**Kick-off: brushless servo motor**

We supply builders of packaging machines, gantries and printing lines, who bolt our motors into their own products. They need an enclosed brushless servo motor without a fan, with position feedback, for indexing axes. Their drives, brackets and cables exist already. Plan on 1,500 a year.

**Performance**
- 1.36 N m lasting, 4.1 N m peak.
- 4,000 rpm unloaded on a 160 V DC bus, 3,500 rpm at the lasting torque. The drive gives 4.7 A lasting and 14 A peak.
- 0 to 40 °C ambient, bolted to a metal frame.
- A belt pulls 245 N sideways, 16 mm in front of the mounting face. Pulleys are pushed on with up to 500 N.
- 20,000 hours without greasing.

**What it fits**
- Bracket: 63.5 mm bore for a pilot 6 mm high; four M5 screws from the machine's side on a 98.4 mm circle, one in line with the connectors.
- Pulley: 24 mm bore, 16 mm long, key 8 x 7 x 14. The shaft ends 25 mm in front of the face.
- Cables: plugs for square-flange circular receptacles, shell 14 with 4 pins and shell 20 with 17, leaving at right angles to the shaft.
- Drive inputs: three commutation signals 120 electrical degrees apart, 2,000 lines a turn with an index at 5 V, and a winding thermistor.

**Room:** 330 mm long with the shaft, 130 mm wide, 160 mm high over the receptacles. At most 7 kg, since gantries carry it.

**Surroundings and safety**
- Dust, and oil splash at the shaft. We want IP54.
- The winding withstands 1,500 V to earth (IEC 60034-1).

**Service:** a fitter can change the position sensor on site, without opening the bearings or resetting commutation.

**Cost:** €450 works cost, and no more than €80,000 for tools.

**Design reasoning**

## One constant for speed and torque

With block commutation, one constant sets both volts per rad/s and N m per amp. Reaching 4,000 rpm (419 rad/s) on 160 V allows at most 160 / 419 = 0.382. Both 4.1 N m from 14 A and 1.36 N m from 4.7 A need at least 0.29. I aim just under the top, because less current means less heat in drive and leads.

At 3,500 rpm and 1.36 N m the shaft gives 498 W. I estimate 570 W going in, so about 72 W must leave without a fan.

## Main choices

| Question | Chosen | Rejected, and why |
|---|---|---|
| Body | Steel tube clamped between two aluminium ends by four outside rods | Aluminium body: 80 K hotter, its 82.5 mm bore grows 0.07 mm more than the steel stack, which more than doubles the 0.06 mm bond gap |
| Poles | Six, with 18 slots and nine coils | Four: half as much flux again in the yoke, from 1.2 to 1.7 T. Eight: 24 slots and twelve coils |
| Cogging | Two magnet rings, 10° (half a slot pitch) apart | Skewed stack: its locating notch and slot wedges would have to twist |
| Commutation | Separate Hall board and ring magnet | Tracks in the encoder: every encoder change would need phasing |
| End castings | Gravity dies | Pressure dies: two would take most of the tool money. Milled from solid: too dear in each motor |

## Winding and magnets

Each phase has three coils of 30 turns. Two phases conduct at once, so 360 conductors work at 22 mm radius over a 70 mm stack. I estimate a mean field of 0.675 T: 360 x 0.675 x 0.070 x 0.022 = 0.374 V s. That gives 4,085 rpm unloaded. With 31 turns it would be 3,950, which misses.

The field peaks near 0.8 T. Each 3.8 mm tooth gathers a 7.7 mm slot pitch, so it carries 0.8 x 7.7 / 3.8 = 1.6 T.

The magnets are samarium cobalt, which loses about a third as much strength per degree as neodymium. Twelve sit in milled seats on two steel hubs. At 4,000 rpm each pulls outward with 0.0168 kg x 419² x 0.019 m = 56 N, spread over 612 mm² of epoxy. A 0.5 mm stainless sleeve shuts them in and leaves 0.5 mm to the stator.

## Carrying belt and torque

The bearings' middles lie 10 and 142.5 mm behind the face. The belt loads the front one with 245 x 158.5 / 132.5 = 293 N and the rear one with 48 N.

| Link | Worst demand | What it has |
|---|---|---|
| Winding | 4.1 N m | 14 x 0.374 = 5.2 N m before saturation |
| Shaft at the circlip groove, 23.9 mm | 245 N x 20 mm, or 3.7 MPa; 15 MPa with a notch factor of 4 | C45 bears over 200 MPa in reversed bending |
| Front bearing 6005 | 293 N, plus 110 N preload: about 410 N equivalent | (11,200 / 410)³ million turns, or 97,000 h at 3,500 rpm |
| Tube on flange | 4.1 N m | M4 rods at 1.3 N m: 4 x 1,600 N x 0.1 x 0.043 m = 28 N m |

The front bearing is the fixed one. A plate clamps its outer ring and a circlip holds the shaft to its inner ring, so the 500 N push of a pulley goes into the flange. The plate's screws have 2.2 mm button heads; cap heads would take another 1.8 mm from a gap of under 3 mm to the windings.

The rear 6202 slides under a 110 N wave spring, which takes up play and growth. An O-ring at 13% squeeze keeps its outer ring from creeping in the aluminium.

## Commutation that nobody has to set

Hub dowels, flats, the stack's notch and a dowel between tube and bell all refer to the line of the key. Three latches 40° apart face a six-pole ring magnet, which gives 120 electrical degrees. I estimate 6 electrical degrees of error in the chain, or 0.5% of torque (1 - cos 6°). Only the encoder's index is set by hand.

The bought size 58 encoder stands on a three-legged mount, driven by a bellows coupling.

## Leads beside a turning coupling

Phase and thermistor leads pass through two grommets in the bell to sockets on a moulded guard, which shuts in magnet, hub and coupling. Both receptacles sit on a box behind the bell. A rib inside parts power from signals. Their leads end in four latching plugs. With can, encoder and mount off, the box comes away once these and the bell's earth screw are undone. An earth lead runs from pin D to the box and on to the bell.

Slot liners fold under the tooth tips, for 2.3 mm of creepage. A closed sheath keeps the thermistor circuit apart from the winding.

Against dirt there are a lip seal at the shaft, O-rings at both tube ends and the can, bonded seals under the rods' heads, and flat gaskets under box and receptacles.

## Pieces and processes

| Piece | Material | Process, and what it asks |
|---|---|---|
| Front flange, encoder mount | 6061-T6 | Turned, mount's legs milled; bores open toward the ends |
| Body tube | S235 | Turned from stock 88.9 mm tube; bores step up toward the rear |
| End bell, junction box | A356 | Gravity die cast; 1.5 to 2.5° draft, seats machined |
| Rear can | DC01, 1 mm | Drawn; rounded corners, ears trimmed from the rim |
| Tie rods | 23MnB4 | Headed, thread rolled |
| Laminations | M400-50A, 0.5 mm | Progressive die; 210,000 a year pay for it |
| End insulators, box gasket | PET, NBR | Steel-rule die; flat outlines |
| Slot wedges | Phenolic laminate | Sawn from bevelled strip |
| Shaft | C45 | Turned, ground; reliefs at shoulders |
| Rotor hubs | S355 | Turned, broached, milled |
| End plates, sleeve | Brass, stainless 304 | Turned; sawn tube. Neither shorts the magnets |
| Bearing retainer | S355 | Laser cut, flat |
| Magnet hub | 11SMnPb30 | Turned, milled |
| Lead guard | PA6-GF30 V0 | Moulded in a plain two-plate mould; 1° draft |
| Hall board | FR4 | Etched and fitted with parts |

Bearings, seals, spring, magnets, wire, encoder, coupling and connectors are bought.

## Building it and opening it

1. Wind and varnish the stator, then bond it into the tube from the rear.
2. Shrink the hubs on the shaft, bond magnets and sleeve, balance.
3. Clamp the front bearing in the flange, press in the rotor, fit the circlip.
4. Lower the tube over the rotor on a guide, since the magnets pull sideways. Add bell and rods.
5. Fit Hall board, magnet hub, coupling, guard, gasket and the wired box.
6. Fit mount and encoder, set the index, close the can. Press in the shaft seal and key.

With the can off, the encoder stands clear behind the box. Its three clamps and the rear coupling screw can be reached.

## Check against the brief

| Target | Verdict |
|---|---|
| 1.36 N m lasting, 40 °C | To be tested. Current suffices: 4.7 x 0.374 = 1.76 N m before drag. At 50 K the skin sheds about 10 W/m²K x 0.075 m² x 50 = 38 W; the frame must take the other 34 W, which the buyer has yet to confirm |
| 4.1 N m peak | To be tested for saturation |
| 4,000 rpm | To be tested; calculated 4,085, a thin margin. If it misses, 29 turns add about 140 |
| 3,500 rpm loaded | To be tested; 4.7 A through 1.14 ohm takes 5 V and leaves 3,950, and inductance, still to be worked out, takes more |
| Belt 245 N, push 500 N | Met: belt as above; the push puts 12 MPa on the circlip groove's wall |
| 20,000 h | Bearing fatigue met; grease to be tested. Its life, and that of the seal's lip at 4.5 m/s, must first be worked out at running heat |
| Bracket, pulley, cables, drive signals | Met in size and kind: 63.5 mm pilot, 98.4 mm circle, 24 mm shaft, 4 and 17 pins, 2,000 lines. Open: the buyer's pinout and thermistor curve |
| 330 x 130 x 160 mm | Met: 295 x 114 x 144 |
| 7 kg | Met: 5.9 kg |
| IP54; 1,500 V | To be tested |
| Encoder change | Met: bearings and Hall parts stay in place |
| €450, €80,000 | Not costed; quotes are needed before release. Gravity dies, stock tube and a standard encoder serve it |

Weak spots still open:
- Three screws hold both box and can, so each encoder change also unloads the box gasket. If it then fails IP54, the box needs its own screws.
- With every tolerance at its worst, I estimate that the 0.5 mm rotor clearance falls to 0.1 mm. Should shaft bend and heat growth use that up, the sleeve needs closer limits.
- The PET end insulators limit the winding's temperature before the class 180 wire does, so the thermistor's trip must suit them. If the buyer's drive trips above about 130 °C, they must be aramid board.

design.py (build123d, millimetres) builds the pieces and their assembly, and ends with product, the parts list, where each made piece names the folder of its shop programs. Its other words: bodies: what moves as one, the first standing still; joins: how the copies of a body hold; joints: a tree, each at 0 in the pose drawn; cables: drawn only; order: each copy with the way it comes from, and how far; show: about six seconds of the product at work; stands: false if it is held, hung or bolted down; mounted: what a wall, door or bench holds; in_place: wound, tied or threaded where it sits; carries: the load of its use; yearly: how many are made in a year; spec: the ratings, loads, sizes and flows of such a product; drives: what moves each axis; tolerances: datums, sizes and fits that matter, by piece. Part 1 of 3:

FILE: design.py
"""Brushless servo motor: round body, 1.36 N m, Hall commutation and an encoder under the rear can.

Pieces are drawn along their own z, which runs backward along the shaft, with y toward the receptacles.
A name that ends in _Z is a station: the distance behind the mounting face.
"""
import math

from build123d import *


# Fits and common features
LEAD_IN = 0.5
SPIGOT_PLAY, BOX_PILOT_PLAY = 0.04, 0.1  # tube spigots, encoder mount and encoder; junction box on the bell
BOND_GAP, WIDE_BOND_GAP = 0.06, 0.14  # on the diameter; the wide one where a drawn tube or a moulded magnet sets the size
PRESS, BEARING_PRESS, KEY_PRESS, SEAL_PRESS = 0.04, 0.01, 0.03, 0.2  # rotor hub, k5 journals, P9 keyway, the lip seal's rubber coat
CLEAR = {3: 3.4, 4: 4.5}
PITCH = {2.5: 0.45, 3: 0.5, 4: 0.7, 5: 0.8}
DRILL_POINT, JIG_DRILL_POINT = 140, 118
GASKET_T, GASKET_SEATED, WASHER_D, WASHER_GRIP = 1, 0.8, 9, 0.2  # three M4 washers, captive in the box gasket, stop its squeeze
LOCK_WASHERS = {3: (3.2, 6, 0.4), 4: (4.3, 8, 0.5)}  # DIN 6797 A: bore, outside, thickness; their teeth bite through paint
DOWEL_D, DOWEL_L, DOWEL_PLAY, DOWEL_DRILL = 3, 6, 0.1, 2.8  # ISO 2338 pins that clock the rotor hubs, the stack and the tube
DATUM_ANGLE = 270  # the line of the key, the shaft's flat and the housing's dowels
SPIGOT_L, RING_CORD, RING_AT, RING_GROOVE_W, RING_GROOVE_DEPTH = 8, 1.5, 4, 2, 1.15  # tube spigots and their O-rings
FRONT_RING_BORE, REAR_RING_BORE, CREEP_RING_BORE, CAN_RING_BORE = 78.5, 80, 35, 81  # all are fitted with silicone grease

# Front flange
FLANGE_D, FLANGE_T, FLANGE_EDGE_R = 114, 10, 1.5
PILOT_D, PILOT_H = 63.5, 6
BOLT_CIRCLE = 98.4
MOUNTING_ANGLES, MOUNTING_M, MOUNTING_THREAD, MOUNTING_DRILLED = (0, 90, 180, 270), 5, 7.5, 9
SEAL_D, SEAL_W, SEAL_SEAT_L = 40, 7, 7.3  # DIN 3760 lip seal in an H8 seat, greased, its spring toward the driven machine
WEB_D, WEB_T, RELIEF_D = 36, 1.5, 42
FRONT_BEARING = FRONT_BORE, FRONT_RING, FRONT_OD, FRONT_W = 25, 32, 47, 12  # 6005
FRONT_BEARING_Z = 4
RETAINER_D, RETAINER_T, RETAINER_CIRCLE, RETAINER_ANGLES, RETAINER_NIP = 69, 3, 58, (90, 210, 330), 0.2
RETAINER_RECESS_D = 69.6
RETAINER_Z = FRONT_BEARING_Z + FRONT_W
M4_THREAD, M4_DRILLED = 9.5, 11.5  # blind holes

# Body tube, tie rods, labels
TUBE_D, TUBE_L = 88.9, 132
TUBE_FRONT_BORE, TUBE_REAR_BORE, TUBE_REAR_DEPTH = 81.5, 83, 10
ROD_D, ROD_ANGLES = 4, (45, 135, 225, 315)
ROD_L, ROD_THREAD, ROD_HEAD_D, ROD_HEAD_H, ROD_KEY, ROD_SOCKET_DEPTH = 153, 10, 7, 4, 3, 2.2  # heads as ISO 4762; thread-locked in the flange at 1.3 N m
STATOR_PIN_Z, STATOR_PIN_L, STATOR_PIN_PROUD = 108, 4, 1  # stands into the bore, and the stack's notch slides over it
TUBE_PIN_R, TUBE_PIN_PROUD, TUBE_KEYSEAT_L, TUBE_KEYSEAT_DEPTH = 44.9, 2.5, 4.5, 1.5  # stands in the bell; a keyseat in the tube slides over it and meets it only with its flanks
LABEL_T = 0.15
NAMEPLATE_Z, NAMEPLATE_L, NAMEPLATE_W = 32, 63, 61
LABEL_ZS, LABEL_L, LABEL_W, LABEL_ANGLE = (38, 65.5), 25, 10, 146

# Stator: star winding of three coils a phase; 39 V per 1000 rpm, 0.37 N m/A, 0.57 ohm a phase
COIL_TURNS, COIL_WIRE_D = 30, 0.95
STATOR_D, STATOR_BORE, SHEET_T, SHEETS, STACK_Z = 82.5, 44, 0.5, 140, 44
STACK_L = SHEETS * SHEET_T
SLOTS, TOOTH_W, SLOT_MOUTH, SLOT_FROM, SLOT_TO, SLOT_R = 18, 3.8, 2.2, 23, 34.5, 1.5
SLOT_PITCH = 360 / SLOTS
NOTCH_W, NOTCH_DEPTH, NOTCH_R = DOWEL_D + DOWEL_PLAY, 1.5, 0.3  # keeps the sheets in line on the stacking bar, and the stack in line in the tube
INSULATOR_D, INSULATOR_BORE, INSULATOR_T = 79.6, 45, 1
WRAP_PLAY, WRAP_L = 0.04, 18  # aramid sleeves part the end turns from the tube
LINER_T, LINER_CUFF = 0.25, 3  # its lips fold under the tooth tips: 2.3 of creepage from coil to iron
WEDGE_T = 1.2
WEDGE_FROM, WEDGE_TO = SLOT_FROM + LINER_T, SLOT_FROM + LINER_T + WEDGE_T
COIL_SPAN, BUNDLE_D, LEG_PROUD = 3, 7.2, 4  # the wires packed to 65%, under the tape that parts the phases
END_TURN = [(30.5, 0, 3.5), (32.5, 2, 8), (35.5, 10, 10), (35.5, 22, 12), (31.5, 36, 16), (27.5, 49, 15.5), (28.5, 59, 9), (30.5, 60, 3.5)]  # radius, angle, height
THERMISTOR_D, THERMISTOR_L, THERMISTOR_COIL = 3, 6, 8
SHEATH_D, SHEATH_L, SHEATH_END, SHEATH_BED = 4.6, 12, 2, 0.3  # reinforced insulation round the thermistor
THERMISTOR_AT = SHEATH_END + (THERMISTOR_L - SHEATH_L) / 2  # from the sheath's middle
SHEATH_ALONG, SHEATH_ROLL, SHEATH_SKEW = 0.62, 100, 10  # the bead's seat: share of the end turn's length, angle outward from its top, angle to its wires
PHASE_COILS = {"U": 3, "V": 1, "W": 2}  # the coil at which each phase begins; current into a start drives flux outward

# Rotor
POLES, MAGNET_RINGS, MAGNET_W, MAGNET_PLAY = 6, 2, 17.6, 0.2  # north and south out in turn, north over the keyway
MAGNET_SKEW = SLOT_PITCH / MAGNET_RINGS
HUB_BORE, HUB_D, SLEEVE_BORE, SLEEVE_T, END_PLATE_T = 24, 40, 42, 0.5, 3
SLEEVE_LIMITS = [-0.1, 0.21]  # of the drawn bore, which is gauged; the sleeve is held within 0.03 of the journals' axis while its epoxy cures
HUB_L, SEAT_R, SEAT_W = STACK_L / MAGNET_RINGS, 17, MAGNET_W + MAGNET_PLAY  # one hub a ring; the ribs between its flat seats set the pole pitch
HUB_KEYWAY_R, HUB_PIN_AT, HUB_PIN_PROUD = 13.7, 30, 1.5
HUB_PLACES = [(STACK_Z + ring * HUB_L, DATUM_ANGLE + (ring - 0.5) * MAGNET_SKEW) for ring in range(MAGNET_RINGS)]
ROTOR_Z, ROTOR_L = STACK_Z - END_PLATE_T, STACK_L + 2 * END_PLATE_T

# End bell
BELL_Z = FLANGE_T + TUBE_L
BELL_D, BELL_T, BELL_BEVEL, BELL_BEVEL_IN, BELL_DRAFT = 114, 18, 3, 2, 2
LIP_W, LIP_TOP, LIP_T, LIP_CORNER_R, LIP_ROOT_R, LIP_FLARE = 92, 66, 5.5, 3, 6, ((46, 41), (50, 22))
REAR_BEARING = REAR_BORE, REAR_RING, REAR_OD, REAR_W = 15, 21.4, 35, 11  # 6202
REAR_BEARING_Z = 137
CREEP_RING_Z, CREEP_GROOVE_DEPTH = REAR_BEARING_Z + 4, 1.3  # an O-ring at 13% squeeze keeps the sliding outer ring from turning in the aluminium
WAVE_OD, WAVE_ID, WAVE_T, WAVE_ROOM, WAVE_PRELOAD, WAVES, WAVE_TURNS = 34.4, 27.6, 0.4, 4, 0.2, 3.5, 3  # 98 to 118 N over the tolerances of its room
BELL_HUB_D, BELL_HUB_H, POCKET_D, POCKET_FLOOR, POCKET_DRAFT, POCKET_R = 48, 6, 75, 7, 2.5, 1.5
BELL_HOLE_D, RECESS_DEPTH, BOX_PILOT_D, BOX_PILOT_H = 17, 3, 84, 3.5
HEAD_POCKET_D, HEAD_POCKET_DEPTH, ROD_SEAL_T = 8, 6, 1  # DIN 974-1; bonded seals shut the rods' holes
LEAD_HOLE_D, LEAD_R, POWER_ANGLE, SENSOR_ANGLE = 8, 30.3, 150, 30
GROMMET_BORE, GROMMET_RIM_D, GROMMET_RIM_T = 5, 10, 1.5
EARTH_R, EARTH_ANGLE, LUG_T, LUG_REACH, LUG_H = 31.7, 114, 0.8, 8, 7  # on bare metal
BELL_REAR_Z = BELL_Z + BELL_T
RECESS_Z = BELL_REAR_Z - RECESS_DEPTH

# Junction box and rear can
BOX_Z = BELL_REAR_Z + GASKET_SEATED
BOX_L, BOX_D, BOX_W, BOX_TOP, BOX_CORNER_R, BOX_DRAFT = 40, 91, 86, 64, 3, 1.5  # sizes across are those at the gasket
BOX_WALL, BOX_ROOF, BOX_RIB_W, BOX_RIB_TIP, BOX_REGISTER_L = 4.5, 8, 13, 41, 3.2
EARTH_BOSS_AT, EARTH_BOSS_D, EARTH_BOSS_H, EARTH_SPOT_D, EARTH_SPOT_DEPTH = (-32, 41), 12, 14, 10, 1  # the seat's height counts from the rear face
PRY_R, PRY_D, PRY_DEPTH = 52.2, 10, 1.2  # notches for a blade under the can's two lower ears
ROOF_THREAD, ROOF_DRILLED = 5, 6  # the receptacles' screw holes stay blind
COVER_R, COVER_ANGLES, COVER_BOSS_D, BOSS_BLEND_R = 49, (90, 210, 330), 12, 2.5
BOX_BORE, BOX_SPIGOT_L, BOX_SPIGOT_PLAY = 77, 9, 0.3
CAN_CORD, CAN_RING_AT, CAN_GROOVE_W, CAN_GROOVE_DEPTH = 2, 5, 2.6, 1.7
GASKET_WINDOW_D = BOX_PILOT_D + 0.2
CAN_Z, END_Z = BOX_Z + BOX_L, 270
CAN_D, CAN_END_R, CAN_EAR_W = 87, 2, 10
CAN_PANEL_D, CAN_PANEL_DEPTH, CAN_PANEL_SLOPE = 82.6, 0.4, 0.7  # the end lies a little below its rim
CAN_T = 1
CAN_MOUTH_R, CAN_RIM_D = 1, 89.4  # a narrow rim of the drawn flange stays between the ears
CAN_BORE = CAN_D - 2 * CAN_T

# Receptacles, MIL-DTL-5015 shells 14 and 20: place across, flange, hole spacing, barrel, thread band (7/8-20 and 1 1/4-18 UNEF), nose, tail
RECEPTACLE_Z, RECEPTACLE_FLANGE_T = BOX_Z + BOX_L / 2, 3
RECEPTACLE_TAIL_L, INSERT_H = 7, 10
POWER = dict(x=-23, flange=30, holes=23, barrel=19.5, band=22.2, band_at=(11.5, 16.5), nose=19, bore=16, height=21.5, tail=19.1, cutout=19.5)
FEEDBACK = dict(x=22, flange=38, holes=29.4, barrel=28.6, band=31.75, band_at=(11.5, 19.5), nose=28.6, bore=25, height=22, tail=28.6, cutout=29)
PIN_D, PIN_FROM, PIN_TO = 1.6, -10.5, 18.5  # size 16 contacts

# Feedback
BOARD_D, BOARD_HOLE_D, BOARD_T, BOARD_SCREW_R, BOARD_SCREW_D, BOARD_ANGLES = 52, 17, 1.6, 21.5, 3.2, (30, 150, 270)
SPACER_D, SPACER_H, M3_THREAD, M3_DRILLED = 6, 2, 6.5, 8
BOARD_Z = RECESS_Z + SPACER_H
STANDOFF_AF, STANDOFF_H, STANDOFF_STUD, STANDOFF_THREAD = 5, 12, 8, 7
HALL_ANGLE, HALL_SOCKET_R = 90, 21.5
RING_MAGNET_D, RING_MAGNET_BORE, RING_MAGNET_T, RING_MAGNET_Z = 30, 18, 3, 163.5
RING_FLAT_R, RING_FLAT_ANGLE = 8, 180 / POLES  # from the set screw and its north pole to a pole's edge, so that the ring fits either way up
HALL_R = (RING_MAGNET_D + RING_MAGNET_BORE) / 4
# Timing: the ring's north poles lie in line with the rotor's, and each latch 240 electrical degrees past its phase's axis.
# Hall U is then high while U is positive against V, as the shaft turns from U to V to W (clockwise, seen on the shaft end).
# Flats and dowels hold this within 6 electrical degrees, so nothing is phased by hand but the encoder's index.
PHASE_U_ANGLE = (2 * PHASE_COILS["U"] + COIL_SPAN / 2) * SLOT_PITCH
LATCH_ANGLES = {phase: PHASE_U_ANGLE + (240 + 120 * k) / (POLES / 2) for k, phase in enumerate("UVW")}
MAGNET_HUB_BORE, MAGNET_HUB_BACK_T, MAGNET_HUB_BOSS_D, MAGNET_HUB_L, SET_SCREW_AT, SET_SCREW_L = 12, 1.5, 22, 10, 7.2, 5
SHAFT_FLAT_R, SHAFT_FLAT_L = 5.2, 7  # under the set screw
COUPLING_D, COUPLING_L, COUPLING_HUB_L, COUPLING_BORES, COUPLING_Z = 21, 23, 7, (8, 6), 194
COUPLING_SCREW_X, COUPLING_SCREW_Y, COUPLING_SLIT = 6.8, 3, 1
MOUNT_D, MOUNT_BORE, MOUNT_L, MOUNT_PLATE_T, MOUNT_LEG_W, MOUNT_SCREW_R = 75, 57, 65, 6, 14, 33
MOUNT_ANGLES, CLAMP_ANGLES, MOUNT_NOTCH_W, MOUNT_NOTCH_R, MOUNT_NOTCH_ANGLE = (90, 210, 330), (30, 150, 270), 11, 34, 60
ENCODER_Z = RECESS_Z + MOUNT_L
ENCODER_D, ENCODER_L, ENCODER_PILOT_D, ENCODER_PILOT_H, ENCODER_RIM_T, ENCODER_GROOVE_D = 58, 42, 50, 4, 3, 52  # size 58 synchro flange
ENCODER_SHAFT_L, ENCODER_SOCKET_R, ENCODER_SOCKET_AT, CLAMP_H, CLAMP_NIP = 10, 31.5, 30, 5, 0.15

# Lead guard: shuts in all that turns behind the bell, and carries two sockets
GUARD_Z = BOARD_Z + BOARD_T + STANDOFF_H
GUARD_BORE, GUARD_L, GUARD_SKIRT_BORE, GUARD_SKIRT_L, GUARD_WALL, GUARD_T, GUARD_DRAFT = 26, 44, 33, 10, 1.5, 2, 1
GUARD_EAR_W, GUARD_EAR_REACH, GUARD_LUG_W, GUARD_CORNER_R, GUARD_NOTCH_W, GUARD_NOTCH_L = 18, 36, 8, 2, 6, 6

# Inner connectors, each keyed and latching: ways, pitch, the socket's width, depth and height, its wall, and the height with the plug in
HALL_PLUG = dict(ways=5, pitch=1.25, size=(10.75, 4.25, 4.2), wall=0.6, top=7.1)
ENCODER_PLUG = dict(ways=8, pitch=1.25, size=(14.5, 4.25, 4.2), wall=0.6, top=7.1)
PHASE_PLUG = dict(ways=3, pitch=3.5, size=(11.5, 6, 12), wall=0.7, top=17)
THERMISTOR_PLUG = dict(ways=2, pitch=3.5, size=(8, 6, 12), wall=0.7, top=17)
LATCH_W, LATCH_T, CATCH, CATCH_L, LATCH_PLAY, PANEL_SINK, PANEL_PLAY = 2.4, 0.4, 0.45, 1.5, 0.05, 3, 0.1

# Shaft: the diameter of each step, and the station where it ends
SHAFT_D, SHAFT_OUT = 24, 25
TRACK_D, TRACK_PROUD, CLIP_LAND = 24.8, 1, 1.7  # the bearing passes clear over the seal's track, whose cone stops a hub short of the pilot
KEY_W, KEY_H, KEY_L, KEY_DEPTH, KEY_Z = 8, 7, 14, 4, -16  # DIN 6885 A
KEYWAY_L, KEYWAY_W = KEY_L + 0.2, KEY_W - KEY_PRESS
CLIP_T, CLIP_GROOVE_D, GROOVE_W, UNDERCUT, CENTRE_D, CONE_L = 1.2, 23.9, 1.3, 0.25, 3.5, 1.5  # DIN 471 groove, grinding reliefs, centres
SHAFT_STEPS = [(SHAFT_D, -PILOT_H - TRACK_PROUD), (TRACK_D, FRONT_BEARING_Z - GROOVE_W - CLIP_LAND), (FRONT_BORE + BEARING_PRESS, RETAINER_Z), (30, ROTOR_Z),
               (HUB_BORE + PRESS, ROTOR_Z + ROTOR_L + 1), (20, REAR_BEARING_Z), (REAR_BORE + BEARING_PRESS, REAR_BEARING_Z + REAR_W + 1), (14.5, RING_MAGNET_Z),
               (MAGNET_HUB_BORE - 0.02, COUPLING_Z - 1), (COUPLING_BORES[0] - 0.01, COUPLING_Z + 8)]
SHAFT_GROOVES = [(CLIP_GROOVE_D, FRONT_BEARING_Z - GROOVE_W), (FRONT_BORE - 2 * UNDERCUT, RETAINER_Z - GROOVE_W),  # diameter, front flank
                 (HUB_BORE - 2 * UNDERCUT, ROTOR_Z), (REAR_BORE - 2 * UNDERCUT, REAR_BEARING_Z)]

AXIS_H = FLANGE_D / 2
LOW = (Align.CENTER, Align.CENTER, Align.MIN)
HIGH = (Align.CENTER, Align.CENTER, Align.MAX)


def tan(degrees):
    return math.tan(math.radians(degrees))


def polar(r, angle):
    return r * math.cos(math.radians(angle)), r * math.sin(math.radians(angle))


def ring_of(r, angles, z=0):
    return [(*polar(r, a), z) for a in angles]


def square_of(side):
    return [(x * side / 2, y * side / 2) for x, y in ((-1, -1), (1, -1), (1, 1), (-1, 1))]


def outline(points, plane=Plane.XY):
    """A face from its corners; a third number rounds that corner."""
    with BuildSketch(plane, mode=Mode.PRIVATE) as sketch:
        Polygon(*[p[:2] for p in points], align=None)
        for x, y, radius in (p for p in points if len(p) == 3):
            fillet(sketch.vertices().sort_by_distance((x, y, 0))[0], radius)
    return sketch.sketch


def half_section(points):
    """The (radius, z) outline of a round piece, to be revolved about z."""
    return outline(points, Plane.XZ)


def tapped_hole(m, thread, drilled, pointed=True):
    """What drill and tap take out of a blind hole whose mouth is at the origin."""
    core = (m - PITCH[m]) / 2
    with BuildPart(mode=Mode.PRIVATE) as hole:
        revolve(half_section([(0, 0), (m / 2, 0), (m / 2, -thread), (core, -thread), (core, -drilled), (0, -drilled - pointed * core / tan(DRILL_POINT / 2))]), Axis.Z)
    return hole.part


def dowel_hole(depth):
    """What drill and reamer take out of a blind hole whose mouth is at the origin; the pin stops on the reamer's step."""
    r, core, drilled = DOWEL_D / 2, DOWEL_DRILL / 2, depth + LEAD_IN
    with BuildPart(mode=Mode.PRIVATE) as hole:
        revolve(half_section([(0, 0), (r, 0), (r, -depth), (core, -depth), (core, -drilled), (0, -drilled - core / tan(JIG_DRILL_POINT / 2))]), Axis.Z)
    return hole.part


def radial(z, angle, r):
    """On a round face at that radius, with z pointing outward and x along the shaft."""
    return Plane((*polar(r, angle), z), (0, 0, 1), (*polar(1, angle), 0))


def spigot(bore, root, way):
    """The outline of a spigot for a tube's bore, from root to tip, with its O-ring groove."""
    r, groove = (bore - SPIGOT_PLAY) / 2, bore / 2 - RING_GROOVE_DEPTH
    near, far = RING_AT - RING_GROOVE_W / 2, RING_AT + RING_GROOVE_W / 2
    return [(x, root + way * z) for x, z in ((r, 0), (r, near), (groove, near), (groove, far), (r, far), (r, SPIGOT_L - LEAD_IN), (r - LEAD_IN, SPIGOT_L))]


# ---------------------------------------------------------------- housing

def make_front_flange():
    c, tip, seat, seal_floor = LEAD_IN, FLANGE_T + SPIGOT_L, RETAINER_Z - RETAINER_NIP, SEAL_SEAT_L - PILOT_H
    with BuildPart() as flange:
        revolve(half_section([
            (SEAL_D / 2 + c, -PILOT_H), (PILOT_D / 2 - c, -PILOT_H), (PILOT_D / 2, c - PILOT_H), (PILOT_D / 2, 0), (FLANGE_D / 2 - c, 0), (FLANGE_D / 2, c),
            (FLANGE_D / 2, FLANGE_T, FLANGE_EDGE_R), *spigot(TUBE_FRONT_BORE, FLANGE_T, 1), (RETAINER_RECESS_D / 2 + c, tip), (RETAINER_RECESS_D / 2, tip - c),
            (RETAINER_RECESS_D / 2, seat), (FRONT_OD / 2 + c, seat), (FRONT_OD / 2, seat - c), (FRONT_OD / 2, FRONT_BEARING_Z), (RELIEF_D / 2, FRONT_BEARING_Z),
            (RELIEF_D / 2, seal_floor + WEB_T), (WEB_D / 2, seal_floor + WEB_T), (WEB_D / 2, seal_floor), (SEAL_D / 2, seal_floor), (SEAL_D / 2, c - PILOT_H)]), Axis.Z)
        with Locations(*ring_of(BOLT_CIRCLE / 2, ROD_ANGLES, FLANGE_T)):
            Hole(ROD_D / 2)
        with Locations(*ring_of(RETAINER_CIRCLE / 2, RETAINER_ANGLES, seat)):
            add(tapped_hole(4, M4_THREAD, M4_DRILLED), mode=Mode.SUBTRACT)
        with Locations(*ring_of(BOLT_CIRCLE / 2, MOUNTING_ANGLES)):
            add(tapped_hole(MOUNTING_M, MOUNTING_THREAD, MOUNTING_DRILLED, pointed=False), rotation=(180, 0, 0), mode=Mode.SUBTRACT)
    return flange.part


def tube_bore():
    """From the rear mouth to the front one: bell register, stator seat, shoulder, flange register."""
    rear, seat, front, shoulder = TUBE_REAR_BORE / 2, STATOR_D / 2, TUBE_FRONT_BORE / 2, STACK_Z - FLANGE_T
    return [(rear + LEAD_IN, TUBE_L), (rear, TUBE_L - 2 * LEAD_IN), (rear, TUBE_L - TUBE_REAR_DEPTH), (seat, TUBE_L - TUBE_REAR_DEPTH - 3 * LEAD_IN),
            (seat, shoulder), (front, shoulder), (front, 2 * LEAD_IN), (front + LEAD_IN, 0)]


def make_body_tube():
    with BuildPart() as tube:
        revolve(half_section([(TUBE_D / 2, 0), (TUBE_D / 2, TUBE_L), *tube_bore()]), Axis.Z)
        with Locations(radial(STATOR_PIN_Z - FLANGE_T, DATUM_ANGLE, TUBE_D / 2)):
            Hole(DOWEL_D / 2, TUBE_D - STATOR_D)
        with BuildSketch(radial(TUBE_L, DATUM_ANGLE, TUBE_D / 2 - TUBE_KEYSEAT_DEPTH)):
            SlotOverall(2 * TUBE_KEYSEAT_L, NOTCH_W)
        extrude(amount=NOTCH_W, mode=Mode.SUBTRACT)
    return tube.part


def rod_outline(thread_d=ROD_D):
    """From the tip to the top of the head; thread_d: the diameter of the threaded end."""
    r, head, end = ROD_D / 2, ROD_HEAD_D / 2, thread_d / 2
    neck = [(end, ROD_THREAD - ROD_L), (r, ROD_THREAD + 1 - ROD_L)] if thread_d < ROD_D else []
    return [(0, -ROD_L), (r - LEAD_IN, -ROD_L), (end, end - r + LEAD_IN - ROD_L), *neck, (r, 0), (head, 0), (head, 0.9 * ROD_HEAD_H), (0.9 * head, ROD_HEAD_H), (0, ROD_HEAD_H)]


def make_tie_rod():
    with BuildPart() as rod:
        revolve(half_section(rod_outline()), Axis.Z)
        with BuildSketch(Plane.XY.offset(ROD_HEAD_H)):
            RegularPolygon(ROD_KEY / 2, 6, major_radius=False)
        extrude(amount=-ROD_SOCKET_DEPTH, mode=Mode.SUBTRACT)
    return rod.part


def lip_outline(inset=0):
    x, top = LIP_W / 2 - inset, LIP_TOP - inset
    (_, knee), (foot_x, foot_y) = LIP_FLARE
    right = [(foot_x - inset, foot_y), (x, knee, 40 + inset), (x, top, LIP_CORNER_R - inset)]
    return right + [(-p[0], *p[1:]) for p in reversed(right)]


def bell_pocket():
    """The cored ring round the bearing hub, from the hub's side to the spigot's."""
    slope = tan(POCKET_DRAFT)
    return [(BELL_HUB_D / 2, -BELL_HUB_H), (BELL_HUB_D / 2 + slope * (POCKET_FLOOR + BELL_HUB_H), POCKET_FLOOR, POCKET_R),
            (POCKET_D / 2 - slope * (POCKET_FLOOR + SPIGOT_L), POCKET_FLOOR, POCKET_R), (POCKET_D / 2, -SPIGOT_L)]


def bell_lip():
    """The plate that backs the junction box, blended into the bell's rim."""
    parting, front = BELL_T - BELL_BEVEL, BELL_T - LIP_T
    root = BELL_D / 2 - 1
    with BuildPart(mode=Mode.PRIVATE) as lip:
        extrude(outline(lip_outline(), Plane.XY.offset(parting)), front - LIP_ROOT_R - parting)
        draft(lip.faces().sort_by(Axis.Z)[1:-1], Plane.XY.offset(parting), -BELL_DRAFT)
        extrude(outline(lip_outline(), Plane.XY.offset(parting)), BELL_BEVEL, taper=math.degrees(math.atan2(BELL_BEVEL_IN, BELL_BEVEL)))
        revolve(half_section([(root, 0), (BELL_D, 0), (BELL_D, front), (root, front, LIP_ROOT_R)]), Axis.Z, mode=Mode.SUBTRACT)
        Cylinder(POCKET_D / 2 + 5, BELL_T, align=LOW, mode=Mode.SUBTRACT)
    return lip.part


def bell_rim():
    parting = BELL_T - BELL_BEVEL
    return [(BELL_D / 2 - parting * tan(BELL_DRAFT), 0), (BELL_D / 2, parting), (BELL_D / 2 - BELL_BEVEL_IN, BELL_T)]


def creep_groove():
    r, z, half = REAR_OD / 2, CREEP_RING_Z - BELL_Z, RING_GROOVE_W / 2
    return [(r, z + half), (r + CREEP_GROOVE_DEPTH, z + half), (r + CREEP_GROOVE_DEPTH, z - half), (r, z - half)]


def bell_pilot():
    """The ring that centres the junction box outside and the encoder mount inside, from the gasket's face to the recess."""
    c, outer, inner, top = LEAD_IN, (BOX_PILOT_D - BOX_PILOT_PLAY) / 2, MOUNT_D / 2, BELL_T + BOX_PILOT_H
    return [(outer, BELL_T), (outer, top - c), (outer - c, top), (inner + c, top), (inner, top - c), (inner, BELL_T - RECESS_DEPTH)]


def make_end_bell():
    c, floor, recess = LEAD_IN, REAR_BEARING_Z + REAR_W + WAVE_ROOM - BELL_Z, BELL_T - RECESS_DEPTH
    with BuildPart() as bell:
        revolve(half_section([
            (BELL_HOLE_D / 2, recess), (BELL_HOLE_D / 2, floor), (REAR_OD / 2, floor), *creep_groove(), (REAR_OD / 2, c - BELL_HUB_H), (REAR_OD / 2 + c, -BELL_HUB_H),
            *bell_pocket(), *reversed(spigot(TUBE_REAR_BORE, 0, -1)), *bell_rim(), *bell_pilot()]), Axis.Z)
        add(bell_lip())
        with Locations(*ring_of(BOLT_CIRCLE / 2, ROD_ANGLES, BELL_T)):
            CounterBoreHole(CLEAR[4] / 2, HEAD_POCKET_D / 2, HEAD_POCKET_DEPTH)
        with Locations(*ring_of(COVER_R, COVER_ANGLES, BELL_T)):
            add(tapped_hole(4, M4_THREAD + 1, M4_DRILLED + 1), mode=Mode.SUBTRACT)
        with Locations(*ring_of(BOARD_SCREW_R, BOARD_ANGLES, recess)):
            add(tapped_hole(3, M3_THREAD, M3_DRILLED), mode=Mode.SUBTRACT)
        with Locations(*ring_of(MOUNT_SCREW_R, MOUNT_ANGLES, recess), (*polar(EARTH_R, EARTH_ANGLE), recess)):
            Cylinder(2, recess, align=HIGH, mode=Mode.SUBTRACT)
        with Locations(*ring_of(LEAD_R, (POWER_ANGLE, SENSOR_ANGLE), recess)):
            Cylinder(LEAD_HOLE_D / 2, recess, align=HIGH, mode=Mode.SUBTRACT)
        with Locations(polar(TUBE_PIN_R, DATUM_ANGLE)):
            add(dowel_hole(DOWEL_L - TUBE_PIN_PROUD), rotation=(180, 0, 0), mode=Mode.SUBTRACT)
    return bell.part


def box_plan(radius, half_width, top):
    """A ring with a flat-topped hood whose sides run down to meet it."""
    touch = math.degrees(math.atan2(top, half_width) - math.acos(radius / math.hypot(half_width, top)))
    x, y = polar(radius, touch)
    with BuildSketch(mode=Mode.PRIVATE) as plan:
        with BuildLine():
            Polyline((x, y), (half_width, top), (-half_width, top), (-x, y))
            ThreePointArc((-x, y), (0, -radius), (x, y))
        make_face()
    return plan.sketch


def box_outside(top):
    with BuildSketch(mode=Mode.PRIVATE) as plan:
        add(box_plan(BOX_D / 2, BOX_W / 2, top))
        fillet(plan.vertices().group_by(Axis.Y)[-1], BOX_CORNER_R)
        for angle in COVER_ANGLES[1:]:
            with Locations(polar(COVER_R - COVER_BOSS_D / 2, angle)):
                SlotCenterToCenter(COVER_BOSS_D, COVER_BOSS_D, rotation=angle)
        fillet([v for v in plan.vertices() if v.Y < 0 and abs(math.hypot(v.X, v.Y) - BOX_D / 2) < 0.01], BOSS_BLEND_R)
    return plan.sketch


def box_inside():
    """The room, with the rib that parts power from signals and carries the top screw."""
    roof = BOX_TOP - BOX_ROOF
    with BuildSketch(mode=Mode.PRIVATE) as plan:
        add(box_plan(BOX_D / 2 - BOX_WALL, BOX_W / 2 - BOX_WALL, roof))
        with Locations((0, BOX_RIB_TIP + BOX_RIB_W / 2)):
            Circle(BOX_RIB_W / 2, mode=Mode.SUBTRACT)
            Rectangle(BOX_RIB_W, 2 * (BOX_TOP - COVER_R), align=(Align.CENTER, Align.MIN), mode=Mode.SUBTRACT)
        fillet([v for v in plan.vertices() if v.Y > COVER_R + 1], 2)
    return plan.sketch


def box_spigot():
    r, groove = (CAN_BORE - BOX_SPIGOT_PLAY) / 2, CAN_BORE / 2 - CAN_GROOVE_DEPTH
    near, far = CAN_RING_AT - CAN_GROOVE_W / 2, CAN_RING_AT + CAN_GROOVE_W / 2
    return [(x, BOX_L + z) for x, z in ((0, 0), (r, 0), (r, near), (groove, near), (groove, far), (r, far), (r, BOX_SPIGOT_L - LEAD_IN), (r - LEAD_IN, BOX_SPIGOT_L), (0, BOX_SPIGOT_L))]


def box_room():
    with BuildPart(mode=Mode.PRIVATE) as room:
        extrude(box_inside(), BOX_L - BOX_WALL)
        draft(room.faces().sort_by(Axis.Z)[1:-1], Plane.XY, BOX_DRAFT)
        fillet(room.edges().group_by(Axis.Z)[-1], 1)
    return room.part


def earth_boss():
    """A pad on the rear wall and the left side, inside the hood."""
    x, y = EARTH_BOSS_AT
    with BuildPart(mode=Mode.PRIVATE) as boss:
        with BuildSketch(Plane.XY.offset(BOX_L - EARTH_BOSS_H - EARTH_SPOT_DEPTH)):
            add(outline([(1 + BOX_WALL / 2 - BOX_W / 2, y - EARTH_BOSS_D / 2), (x + EARTH_BOSS_D / 2, y - EARTH_BOSS_D / 2, EARTH_BOSS_D / 2 - 1),
                         (x + EARTH_BOSS_D / 2, y + EARTH_BOSS_D / 2, EARTH_BOSS_D / 2 - 1), (1 + BOX_WALL / 2 - BOX_W / 2, y + EARTH_BOSS_D / 2)]))
        extrude(amount=EARTH_BOSS_H + EARTH_SPOT_DEPTH - BOX_WALL + 1)
        draft(boss.faces().sort_by(Axis.Z)[1:-1], Plane.XY.offset(BOX_L - EARTH_BOSS_H), -BOX_DRAFT)
    return boss.part


def make_junction_box():
    c, floor, r, register = LEAD_IN, BOX_L - BOX_WALL, BOX_BORE / 2, BOX_PILOT_D / 2
    with BuildPart() as box:
        extrude(box_outside(BOX_TOP + 2), BOX_L, taper=BOX_DRAFT)
        split(bisect_by=Plane.XZ.offset(-BOX_TOP), keep=Keep.TOP)
        revolve(half_section(box_spigot()), Axis.Z)
        add(box_room(), mode=Mode.SUBTRACT)
        revolve(half_section([(0, floor), (r + c, floor), (r, floor + c), (r, BOX_L + BOX_SPIGOT_L), (0, BOX_L + BOX_SPIGOT_L)]), Axis.Z, mode=Mode.SUBTRACT)
        revolve(half_section([(0, 0), (register + c, 0), (register, c), (register, BOX_REGISTER_L), (0, BOX_REGISTER_L)]), Axis.Z, mode=Mode.SUBTRACT)
        add(earth_boss())
        with Locations((*EARTH_BOSS_AT, BOX_L - EARTH_BOSS_H)):
            Cylinder(EARTH_SPOT_D / 2, EARTH_SPOT_DEPTH, align=HIGH, mode=Mode.SUBTRACT)
            Box(EARTH_SPOT_D, LUG_REACH, EARTH_SPOT_DEPTH, align=(Align.CENTER, Align.MAX, Align.MAX), mode=Mode.SUBTRACT)
            add(tapped_hole(4, M4_THREAD, M4_DRILLED), rotation=(180, 0, 0), mode=Mode.SUBTRACT)
        with Locations(*ring_of(COVER_R, COVER_ANGLES, BOX_L)):
            Hole(CLEAR[4] / 2)
        with Locations(*ring_of(PRY_R + PRY_D / 2, COVER_ANGLES[1:], BOX_L)):
            Cylinder(PRY_D / 2, PRY_DEPTH, align=HIGH, mode=Mode.SUBTRACT)
        for shell in (POWER, FEEDBACK):
            with Locations(Plane((shell["x"], BOX_TOP, RECEPTACLE_Z - BOX_Z), (1, 0, 0), (0, 1, 0))):
                Cylinder(shell["cutout"] / 2, BOX_ROOF + 2, align=HIGH, mode=Mode.SUBTRACT)
                with Locations(*square_of(shell["holes"])):
                    add(tapped_hole(3, ROOF_THREAD, ROOF_DRILLED), mode=Mode.SUBTRACT)
    return box.part


def can_walls(rim):
    """The inside and the outside of the can, each from the axis to a rim of that radius."""
    length, r, edge = END_Z - CAN_Z, CAN_D / 2, CAN_PANEL_D / 2
    end = [(0, length - CAN_PANEL_DEPTH), (edge - CAN_PANEL_SLOPE, length - CAN_PANEL_DEPTH), (edge, length)]
    return ([*((x, z - CAN_T) for x, z in end), (r - CAN_T, length - CAN_T, CAN_END_R - CAN_T), (r - CAN_T, 0, CAN_MOUTH_R + CAN_T), (rim, 0)],
            [*end, (r, length, CAN_END_R), (r, CAN_T, CAN_MOUTH_R), (rim, CAN_T)])


def make_rear_can():
    inside, outside = can_walls(COVER_R + CAN_EAR_W)
    with BuildPart() as can:
        revolve(half_section(inside + outside[::-1]), Axis.Z)
        with BuildSketch() as trim:
            Circle(CAN_RIM_D / 2)
            for angle in COVER_ANGLES:
                with Locations(polar(COVER_R - CAN_EAR_W / 2, angle)):
                    SlotCenterToCenter(CAN_EAR_W, CAN_EAR_W, rotation=angle)
            fillet([v for v in trim.vertices() if abs(math.hypot(v.X, v.Y) - CAN_RIM_D / 2) < 0.01 and abs(v.Y) > 1], BOSS_BLEND_R)
        extrude(amount=END_Z - CAN_Z, mode=Mode.INTERSECT)
        with Locations(*ring_of(COVER_R, COVER_ANGLES)):
            Hole(CLEAR[4] / 2)
    return can.part


def make_box_gasket():
    with BuildPart() as gasket:
        with BuildSketch():
            Circle(BELL_D / 2 - BELL_BEVEL_IN)
            add(outline(lip_outline(BELL_BEVEL_IN)))
            Circle(GASKET_WINDOW_D / 2, mode=Mode.SUBTRACT)
            with Locations(*ring_of(COVER_R, COVER_ANGLES)):
                Circle((WASHER_D - WASHER_GRIP) / 2, mode=Mode.SUBTRACT)
        extrude(amount=GASKET_T)
    return gasket.part


def make_bearing_retainer():
    with BuildPart() as retainer:
        with BuildSketch():
            Circle(RETAINER_D / 2)
            Circle(RELIEF_D / 2, mode=Mode.SUBTRACT)
            with Locations(*ring_of(RETAINER_CIRCLE / 2, RETAINER_ANGLES)):
                Circle(CLEAR[4] / 2, mode=Mode.SUBTRACT)
        extrude(amount=RETAINER_T)
    return retainer.part


# ---------------------------------------------------------------- stator

def slot_half(x, inset=0):
    """Half the width of a slot along +x, between teeth with parallel flanks."""
    return x * tan(SLOT_PITCH / 2) - (TOOTH_W / 2 + inset) / math.cos(math.radians(SLOT_PITCH / 2))


def slot_outline(start=SLOT_FROM, inset=0):
    end = SLOT_TO - inset
    near, far = slot_half(start, inset), slot_half(end, inset)
    return [(start, -near), (end, -far, SLOT_R - inset), (end, far, SLOT_R - inset), (start, near)]


def notch_outline():
    """In the rim, along +x."""
    floor, past, half = STATOR_D / 2 - NOTCH_DEPTH, STATOR_D / 2 + 1, NOTCH_W / 2
    return [(floor, -half, NOTCH_R), (past, -half), (past, half), (floor, half, NOTCH_R)]


def slot_with_mouth():
    inner, half = STATOR_BORE / 2 - 1, SLOT_MOUTH / 2
    return [(inner, -half), (SLOT_FROM, -half), *slot_outline(), (SLOT_FROM, half), (inner, half)]


def make_stator_lamination():
    with BuildPart() as sheet:
        with BuildSketch():
            Circle((STATOR_D - BOND_GAP) / 2)
            Circle(STATOR_BORE / 2, mode=Mode.SUBTRACT)
            slot = outline(slot_with_mouth())
            with PolarLocations(0, SLOTS):
                add(slot, mode=Mode.SUBTRACT)
            add(outline(notch_outline()), rotation=DATUM_ANGLE, mode=Mode.SUBTRACT)
        extrude(amount=SHEET_T)
    return sheet.part


def make_end_insulator():
    with BuildPart() as insulator:
        with BuildSketch():
            Circle(INSULATOR_D / 2)
            Circle(INSULATOR_BORE / 2, mode=Mode.SUBTRACT)
            slot = outline(slot_outline(STATOR_BORE / 2))
            with PolarLocations(0, SLOTS):
                add(slot, mode=Mode.SUBTRACT)
        extrude(amount=INSULATOR_T)
    return insulator.part


def make_slot_liner():
    with BuildPart() as liner:
        with BuildSketch():
            add(outline(slot_outline()))
            add(outline(slot_outline(WEDGE_FROM, LINER_T)), mode=Mode.SUBTRACT)
            with Locations((SLOT_FROM, 0)):
                Rectangle(4 * LINER_T, SLOT_MOUTH, mode=Mode.SUBTRACT)
        extrude(amount=STACK_L / 2 + LINER_CUFF, both=True)
    return liner.part


def wedge_outline():
    """It fills the liner from flank to flank, and bears on its lips."""
    near, far = (round(slot_half(x, LINER_T) - 0.02, 2) for x in (WEDGE_FROM, WEDGE_TO))
    return [(0, -near), (WEDGE_T, -far), (WEDGE_T, far), (0, near)]


def make_slot_wedge():
    with BuildPart() as wedge:
        extrude(outline(wedge_outline()), STACK_L / 2 + LINER_CUFF, both=True)
    return wedge.part


def make_end_turn_sleeve():
    return tube(INSULATOR_D + WRAP_PLAY, INSULATOR_D + WRAP_PLAY + 2 * LINER_T, WRAP_L)


def end_turn_path(way=1):
    """The bundle climbs outward over one neighbour's leg, and comes down inside the other's."""
    return Edge.make_spline([Vector(*polar(r, a), way * (STACK_L / 2 + h)) for r, a, h in END_TURN], tangents=[Vector(0, 0, way), Vector(0, 0, -way)], scale=False)


def make_coil():
    """The turns are drawn as one solid"""
    with BuildPart() as coil:
        with BuildSketch():
            leg = outline(slot_outline(WEDGE_TO, LINER_T))
            with Locations(Rot(0, 0, 0), Rot(0, 0, COIL_SPAN * SLOT_PITCH)):
                add(leg)
        extrude(amount=STACK_L / 2 + LEG_PROUD, both=True)
        for way in (1, -1):
            path = end_turn_path(way)
            with BuildSketch(Plane(path @ 0, z_dir=path % 0)):
                Circle(BUNDLE_D / 2)
            sweep(path=path)
    return coil.part


def sheath_plane():
    """In the middle of the thermistor's sheath, with x toward its mouth. It lies on the rear end turn's outer flank, in the nook over the next coil, short of the bell's spigot."""
    path = end_turn_path()
    point, along = path @ SHEATH_ALONG, path % SHEATH_ALONG
    top = Plane(point, along, Vector(0, 0, 1) - along * along.Z)
    return Plane(top.location * Rot(SHEATH_ROLL, 0, SHEATH_SKEW) * Pos(-THERMISTOR_AT, 0, BUNDLE_D / 2 + SHEATH_D / 2 - SHEATH_BED))


def make_thermistor_sheath():
    """Shut at one end, and bedded on the end turn."""
    with BuildPart() as sheath:
        Cylinder(SHEATH_D / 2, SHEATH_L, rotation=(0, 90, 0))
        with Locations((SHEATH_END, 0, 0)):
            Cylinder(THERMISTOR_D / 2 + 0.02, SHEATH_L, rotation=(0, 90, 0), mode=Mode.SUBTRACT)
        path = sheath_plane().to_local_coords(end_turn_path())
        with BuildSketch(Plane(path @ 0, z_dir=path % 0)):
            Circle(BUNDLE_D / 2 + 0.02)
        sweep(path=path, mode=Mode.SUBTRACT)
    return sheath.part


def make_thermistor():
    with BuildPart() as bead:
        with Locations((THERMISTOR_AT, 0, 0)):
            Cylinder(THERMISTOR_D / 2, THERMISTOR_L, rotation=(0, 90, 0))
    return bead.part


# ---------------------------------------------------------------- rotor

def shaft_outline(stock=()):
    """From the output end to the encoder's. A low step is a cone, the others have a chamfer. stock: what to add to each step's radius."""
    radii = [d / 2 + more for (d, _), more in zip(SHAFT_STEPS, stock or [0] * len(SHAFT_STEPS))]
    c = [LEAD_IN + r - d / 2 for r, (d, _) in zip(radii, SHAFT_STEPS)]
    points = [(radii[0] - c[0], -SHAFT_OUT), (radii[0], c[0] - SHAFT_OUT)]
    for k, (_, z) in enumerate(SHAFT_STEPS[:-1]):
        here, there = radii[k], radii[k + 1]
        if abs(there - here) < 0.9:
            points += [(here, z - CONE_L), (there, z)] if there > here else [(here, z), (there, z + CONE_L)]
        elif there > here:
            points += [(here, z), (there - c[k + 1], z), (there, z + c[k + 1])]
        else:
            points += [(here, z - c[k]), (here - c[k], z), (there, z)]
    end = SHAFT_STEPS[-1][1]
    return points + [(radii[-1], end - c[-1]), (radii[-1] - c[-1], end)]


def make_shaft():
    end, centre = SHAFT_STEPS[-1][1], CENTRE_D / 2 / tan(30)
    with BuildPart() as shaft:
        revolve(half_section([(0, centre - SHAFT_OUT), (CENTRE_D / 2, -SHAFT_OUT), *shaft_outline(), (CENTRE_D / 2, end), (0, end - centre)]), Axis.Z)
        for d, z in SHAFT_GROOVES:
            revolve(half_section([(d / 2, z), (FRONT_BORE, z), (FRONT_BORE, z + GROOVE_W), (d / 2, z + GROOVE_W)]), Axis.Z, mode=Mode.SUBTRACT)
        with BuildSketch(Plane.XZ.offset(SHAFT_D / 2 - KEY_DEPTH)):
            with Locations((0, KEY_Z)):
                SlotOverall(KEYWAY_L, KEYWAY_W, rotation=90)
        extrude(amount=KEY_H, mode=Mode.SUBTRACT)
        with Locations(radial(RING_MAGNET_Z + SET_SCREW_AT, DATUM_ANGLE, SHAFT_FLAT_R)):
            Box(SHAFT_FLAT_L, MAGNET_HUB_BORE, MAGNET_HUB_BORE, align=LOW, mode=Mode.SUBTRACT)
        with Locations(*(radial(z + HUB_PIN_AT, angle, (HUB_BORE + PRESS) / 2) for z, angle in HUB_PLACES)):
            add(dowel_hole(DOWEL_L - HUB_PIN_PROUD), mode=Mode.SUBTRACT)
    return shaft.part


def bush(bore, d, length):
    with BuildPart(mode=Mode.PRIVATE) as part:
        Cylinder(d / 2, length, align=LOW)
        Hole(bore / 2)
        chamfer(part.edges().filter_by(GeomType.CIRCLE), LEAD_IN)
    return part.part


def make_rotor_hub():
    with BuildPart() as hub:
        add(bush(HUB_BORE, HUB_D, HUB_L))
        with BuildSketch():
            with PolarLocations(SEAT_R, POLES):
                Rectangle(HUB_D / 2, SEAT_W, align=(Align.MIN, Align.CENTER))
            Rectangle(HUB_KEYWAY_R, NOTCH_W, align=(Align.MIN, Align.CENTER))
        extrude(amount=HUB_L, mode=Mode.SUBTRACT)
    return hub.part


def make_rotor_end_plate():
    return bush(HUB_BORE, SLEEVE_BORE - WIDE_BOND_GAP, END_PLATE_T)


def tube(bore, d, length):
    with BuildPart(mode=Mode.PRIVATE) as part:
        Cylinder(d / 2, length, align=LOW)
        Hole(bore / 2)
    return part.part


def make_rotor_sleeve():
    return tube(SLEEVE_BORE, SLEEVE_BORE + 2 * SLEEVE_T, ROTOR_L)


def make_magnet():
    """Flat below and round above, on the seat at +x."""
    with BuildPart() as magnet:
        with BuildSketch():
            Circle((SLEEVE_BORE - WIDE_BOND_GAP) / 2)
            with Locations((SEAT_R + BOND_GAP / 2, 0)):
                Rectangle(HUB_D / 2, MAGNET_W, align=(Align.MIN, Align.CENTER), mode=Mode.INTERSECT)
        extrude(amount=HUB_L - MAGNET_PLAY)
    return magnet.part


# ---------------------------------------------------------------- feedback

def make_hall_board():
    with BuildPart() as board:
        with BuildSketch():
            Circle(BOARD_D / 2)
            Circle(BOARD_HOLE_D / 2, mode=Mode.SUBTRACT)
            with Locations(*ring_of(BOARD_SCREW_R, BOARD_ANGLES)):
                Circle(BOARD_SCREW_D / 2, mode=Mode.SUBTRACT)
        extrude(amount=BOARD_T)
    return board.part


def magnet_hub_outline():
    """The outside, from the end that carries the ring magnet."""
    c, seat, back = LEAD_IN, (RING_MAGNET_BORE - WIDE_BOND_GAP) / 2, RING_MAGNET_T + MAGNET_HUB_BACK_T
    return [(seat - c, 0), (seat, c), (seat, RING_MAGNET_T), (RING_MAGNET_D / 2, RING_MAGNET_T), (RING_MAGNET_D / 2, back),
            (MAGNET_HUB_BOSS_D / 2, back), (MAGNET_HUB_BOSS_D / 2, MAGNET_HUB_L - c), (MAGNET_HUB_BOSS_D / 2 - c, MAGNET_HUB_L)]

def make_magnet_hub():
    c, r = LEAD_IN, MAGNET_HUB_BORE / 2
    with BuildPart() as hub:
        revolve(half_section([*magnet_hub_outline(), (r + c, MAGNET_HUB_L), (r, MAGNET_HUB_L - c), (r, c), (r + c, 0)]), Axis.Z)
        with Locations(radial(SET_SCREW_AT, 0, 0)):
            Cylinder(1.5, RING_MAGNET_D / 2, align=LOW, mode=Mode.SUBTRACT)
        with Locations(radial(0, RING_FLAT_ANGLE, RING_FLAT_R - WIDE_BOND_GAP / 2)):
            Box(2 * RING_MAGNET_T, RING_MAGNET_BORE, RING_MAGNET_BORE, align=LOW, mode=Mode.SUBTRACT)
    return hub.part


def make_commutation_magnet():
    with BuildPart() as ring:
        with BuildSketch():
            Circle(RING_MAGNET_D / 2)
            Circle(RING_MAGNET_BORE / 2, mode=Mode.SUBTRACT)
            with Locations(polar(RING_FLAT_R, RING_FLAT_ANGLE)):
                Rectangle(RING_MAGNET_BORE / 2 - RING_FLAT_R + LEAD_IN, RING_MAGNET_BORE / 2, RING_FLAT_ANGLE, align=(Align.MIN, Align.CENTER))
        extrude(amount=RING_MAGNET_T)
    return ring.part


def guard_flange():
    """A ring with a wide ear for each socket and a narrow one for the third screw."""
    with BuildSketch(mode=Mode.PRIVATE) as flange:
        Circle(GUARD_SKIRT_BORE / 2 + GUARD_WALL)
        for angle in (POWER_ANGLE, SENSOR_ANGLE):
            with Locations(polar(GUARD_EAR_REACH / 2, angle)):
                RectangleRounded(GUARD_EAR_REACH, GUARD_EAR_W, GUARD_CORNER_R, rotation=angle)
        with Locations(polar(BOARD_SCREW_R - GUARD_LUG_W / 2, BOARD_ANGLES[-1])):
            SlotCenterToCenter(GUARD_LUG_W, GUARD_LUG_W, rotation=BOARD_ANGLES[-1])
    return flange.sketch


def guard_inside():
    """From the skirt's mouth to the tube's; it is narrowest at the floor of the notch."""
    slope, skirt, r, neck = tan(GUARD_DRAFT), GUARD_SKIRT_BORE / 2, GUARD_BORE / 2, GUARD_L - GUARD_NOTCH_L
    return [(skirt, -GUARD_SKIRT_L), (skirt - slope * GUARD_SKIRT_L, 0, GUARD_WALL / 2), (r, 0, GUARD_WALL), (r - slope * neck, neck), (r - slope * (neck - GUARD_NOTCH_L), GUARD_L)]


def make_lead_guard():
    slope, skirt, r = tan(GUARD_DRAFT), GUARD_SKIRT_BORE / 2 + GUARD_WALL, GUARD_BORE / 2 + GUARD_WALL
    with BuildPart() as guard:
        extrude(guard_flange(), GUARD_T)
        revolve(half_section([(0, -GUARD_SKIRT_L), (skirt - slope * GUARD_SKIRT_L, -GUARD_SKIRT_L), (skirt, 0), (skirt, GUARD_T), (r - slope * GUARD_T, GUARD_T, GUARD_WALL / 2),
                              (r - slope * GUARD_L, GUARD_L), (0, GUARD_L)]), Axis.Z)
        revolve(half_section([(0, -GUARD_SKIRT_L), *guard_inside(), (0, GUARD_L)]), Axis.Z, mode=Mode.SUBTRACT)
        with Locations(*ring_of(BOARD_SCREW_R, BOARD_ANGLES, GUARD_T)):
            Hole(CLEAR[3] / 2)
        with BuildSketch():
            for plug, angle in ((PHASE_PLUG, POWER_ANGLE), (THERMISTOR_PLUG, SENSOR_ANGLE)):
                w, d, _ = plug["size"]
                with Locations(polar(LEAD_R, angle)):
                    Rectangle(d + PANEL_PLAY, w + PANEL_PLAY, angle)
        extrude(amount=GUARD_T, mode=Mode.SUBTRACT)
        x, half, floor = -COUPLING_SCREW_X, GUARD_NOTCH_W / 2, GUARD_L - GUARD_NOTCH_L
        with BuildSketch(Plane.XZ):  # for the key of the coupling's rear screw
            add(outline([(x - half - LEAD_IN, GUARD_L), (x - half, floor, GUARD_CORNER_R), (x + half, floor, GUARD_CORNER_R), (x + half + LEAD_IN, GUARD_L)]))
        extrude(amount=GUARD_BORE, mode=Mode.SUBTRACT)
    return guard.part


def make_encoder_mount():
    c, r, under = LEAD_IN, (MOUNT_D - SPIGOT_PLAY) / 2, MOUNT_L - MOUNT_PLATE_T
    pilot = ENCODER_PILOT_D / 2
    with BuildPart() as mount:
        revolve(half_section([(MOUNT_BORE / 2, 0), (r - c, 0), (r, c), (r, MOUNT_L - c), (r - c, MOUNT_L), (pilot + c, MOUNT_L), (pilot, MOUNT_L - c),
                              (pilot, under), (MOUNT_BORE / 2, under)]), Axis.Z)
        with BuildSketch():
            Circle(MOUNT_D)
            with PolarLocations(MOUNT_SCREW_R, 3, MOUNT_ANGLES[0]):
                Rectangle(MOUNT_D - MOUNT_BORE, MOUNT_LEG_W, mode=Mode.SUBTRACT)
        extrude(amount=under, mode=Mode.SUBTRACT)
        with BuildSketch():
            with Locations(polar(MOUNT_NOTCH_R + MOUNT_NOTCH_W / 2, MOUNT_NOTCH_ANGLE)):
                SlotCenterToCenter(MOUNT_NOTCH_W, MOUNT_NOTCH_W, rotation=MOUNT_NOTCH_ANGLE)
        extrude(amount=MOUNT_L, mode=Mode.SUBTRACT)
        with Locations(*ring_of(MOUNT_SCREW_R, MOUNT_ANGLES, MOUNT_L)):
            Hole(CLEAR[4] / 2)
        with Locations(*ring_of(MOUNT_SCREW_R, CLAMP_ANGLES, MOUNT_L)):
            Hole(1.5)
    return mount.part


# ---------------------------------------------------------------- bought parts

def make_cap_screw(m, length):
    head, key = {2.5: (4.5, 2), 4: (7, 3)}[m]
    with BuildPart() as screw:
        revolve(half_section([(0, -length), (0.38 * m, -length), (m / 2, 0.12 * m - length), (m / 2, 0), (head / 2, 0), (head / 2, 0.9 * m), (0.45 * head, m), (0, m)]), Axis.Z)
        with BuildSketch(Plane.XY.offset(m)):
            RegularPolygon(key / 2, 6, major_radius=False)
        extrude(amount=-0.55 * m, mode=Mode.SUBTRACT)
    return screw.part


def make_pan_screw(m, length):
    head, high = {3: (5.6, 2.4), 4: (8, 3.1)}[m]
    with BuildPart() as screw:
        revolve(half_section([(0, -length), (0.38 * m, -length), (m / 2, 0.12 * m - length), (m / 2, 0), (head / 2, 0), (head / 2, high, 0.55 * high), (0, high)]), Axis.Z)
        with BuildSketch(Plane.XY.offset(high)):
            Rectangle(0.5 * head, 0.2 * m)
            Rectangle(0.2 * m, 0.5 * head)
        extrude(amount=-0.6 * high, mode=Mode.SUBTRACT)
    return screw.part


def make_button_screw(m, length):
    """Its low head keeps clear of the front end turns."""
    head, high, crown, dome, key = {4: (7.6, 2.2, 3.1, 4.6, 2.5)}[m]
    with BuildPart() as screw:
        with BuildSketch(Plane.XZ):
            with BuildLine():
                side = Polyline((crown / 2, high), (0, high), (0, -length), (0.38 * m, -length), (m / 2, 0.12 * m - length), (m / 2, 0), (head / 2, 0), (head / 2, 0.15 * high))
                RadiusArc(side @ 0, side @ 1, dome)
            make_face()
        revolve(axis=Axis.Z)
        with BuildSketch(Plane.XY.offset(high)):
            RegularPolygon(key / 2, 6, major_radius=False)
        extrude(amount=-0.6 * high, mode=Mode.SUBTRACT)
    return screw.part


def make_set_screw():
    with BuildPart() as screw:
        Cylinder(1.5, SET_SCREW_L, align=HIGH)
        chamfer(screw.edges().sort_by(Axis.Z)[0], 0.35)
        with BuildSketch():
            RegularPolygon(0.75, 6, major_radius=False)
        extrude(amount=-1.5, mode=Mode.SUBTRACT)
    return screw.part


def make_dowel(length):
    with BuildPart() as pin:
        Cylinder(DOWEL_D / 2, length, align=LOW)
        chamfer(pin.edges().filter_by(GeomType.CIRCLE), 0.3)
    return pin.part


def make_standoff():
    with BuildPart() as standoff:
        with BuildSketch():
            RegularPolygon(STANDOFF_AF / 2, 6, major_radius=False, rotation=30)
        extrude(amount=STANDOFF_H)
        Cylinder(1.5, STANDOFF_STUD, align=HIGH)
        chamfer(standoff.edges().sort_by(Axis.Z)[0], 0.35)
        with Locations((0, 0, STANDOFF_H)):
            add(tapped_hole(3, STANDOFF_THREAD, STANDOFF_THREAD + 1.5), mode=Mode.SUBTRACT)
    return standoff.part


def make_inner_ring(bore, ring, od, width):
    return tube(bore, ring, width)


def make_outer_ring(bore, ring, od, width):
    """With balls, cage and seals as one solid"""
    with BuildPart() as outer:
        Cylinder(od / 2, width, align=LOW)
        chamfer(outer.edges().filter_by(GeomType.CIRCLE), 0.3)
        Hole(ring / 2 + 0.25)
    return outer.part


def make_o_ring(bore, cord):
    with BuildPart() as ring:
        Torus((bore + cord) / 2, cord / 2)
    return ring.part


def make_lip_seal():
    """Its closed back lies at z = 0."""
    r, lip = (SEAL_D + SEAL_PRESS) / 2, TRACK_D / 2 - 0.2
    with BuildPart() as seal:
        revolve(half_section([(lip + 0.8, 0), (r - 0.5, 0), (r, 0.5), (r, SEAL_W), (r - 2, SEAL_W), (r - 2, 1.8), (lip + 2.2, 1.8), (lip + 2.2, SEAL_W - 1),
                              (lip + 0.8, SEAL_W - 1), (lip, SEAL_W - 2), (lip + 0.8, 2.5)]), Axis.Z)
    return seal.part


def make_circlip():
    with BuildPart() as clip:
        with BuildSketch():
            with Locations((0, -0.6)):
                Circle(CLIP_GROOVE_D / 2 + 2.4)
            with Locations(*ring_of(CLIP_GROOVE_D / 2 + 2.2, (78, 102))):
                Circle(2.1)
                Circle(1, mode=Mode.SUBTRACT)
            Circle(CLIP_GROOVE_D / 2, mode=Mode.SUBTRACT)
            Rectangle(2, FRONT_BORE, align=(Align.CENTER, Align.MIN), mode=Mode.SUBTRACT)
        extrude(amount=CLIP_T)
    return clip.part


def make_wave_spring():
    """Flat wire, wound crest to crest; it climbs to the next turn over a quarter of each."""
    r, climb, gap = (WAVE_OD + WAVE_ID) / 4, 90, 0.02
    pitch = (WAVE_ROOM + WAVE_PRELOAD + gap) / WAVE_TURNS
    with BuildPart() as spring:
        for angle in range(0, 360 * WAVE_TURNS - climb + 1, 10):
            turn, rest = divmod(angle + climb, 360)
            level = turn - (1 + math.cos(math.pi * rest / climb)) / 2 if rest < climb else turn
            z = WAVE_T / 2 + pitch * level + (pitch - WAVE_T - gap) / 2 * (1 - math.cos(math.radians(WAVES * angle)))
            with BuildSketch(Plane((*polar(r, angle), z), (*polar(1, angle), 0), (*polar(1, angle - 90), 0))):
                Rectangle((WAVE_OD - WAVE_ID) / 2, WAVE_T)
        loft()
    return spring.part


def make_key():
    with BuildPart() as key:
        with BuildSketch():
            SlotOverall(KEY_L, KEY_W, rotation=90)
        extrude(amount=KEY_H)
        chamfer(key.edges().group_by(Axis.Z)[0] + key.edges().group_by(Axis.Z)[-1], 0.3)
    return key.part
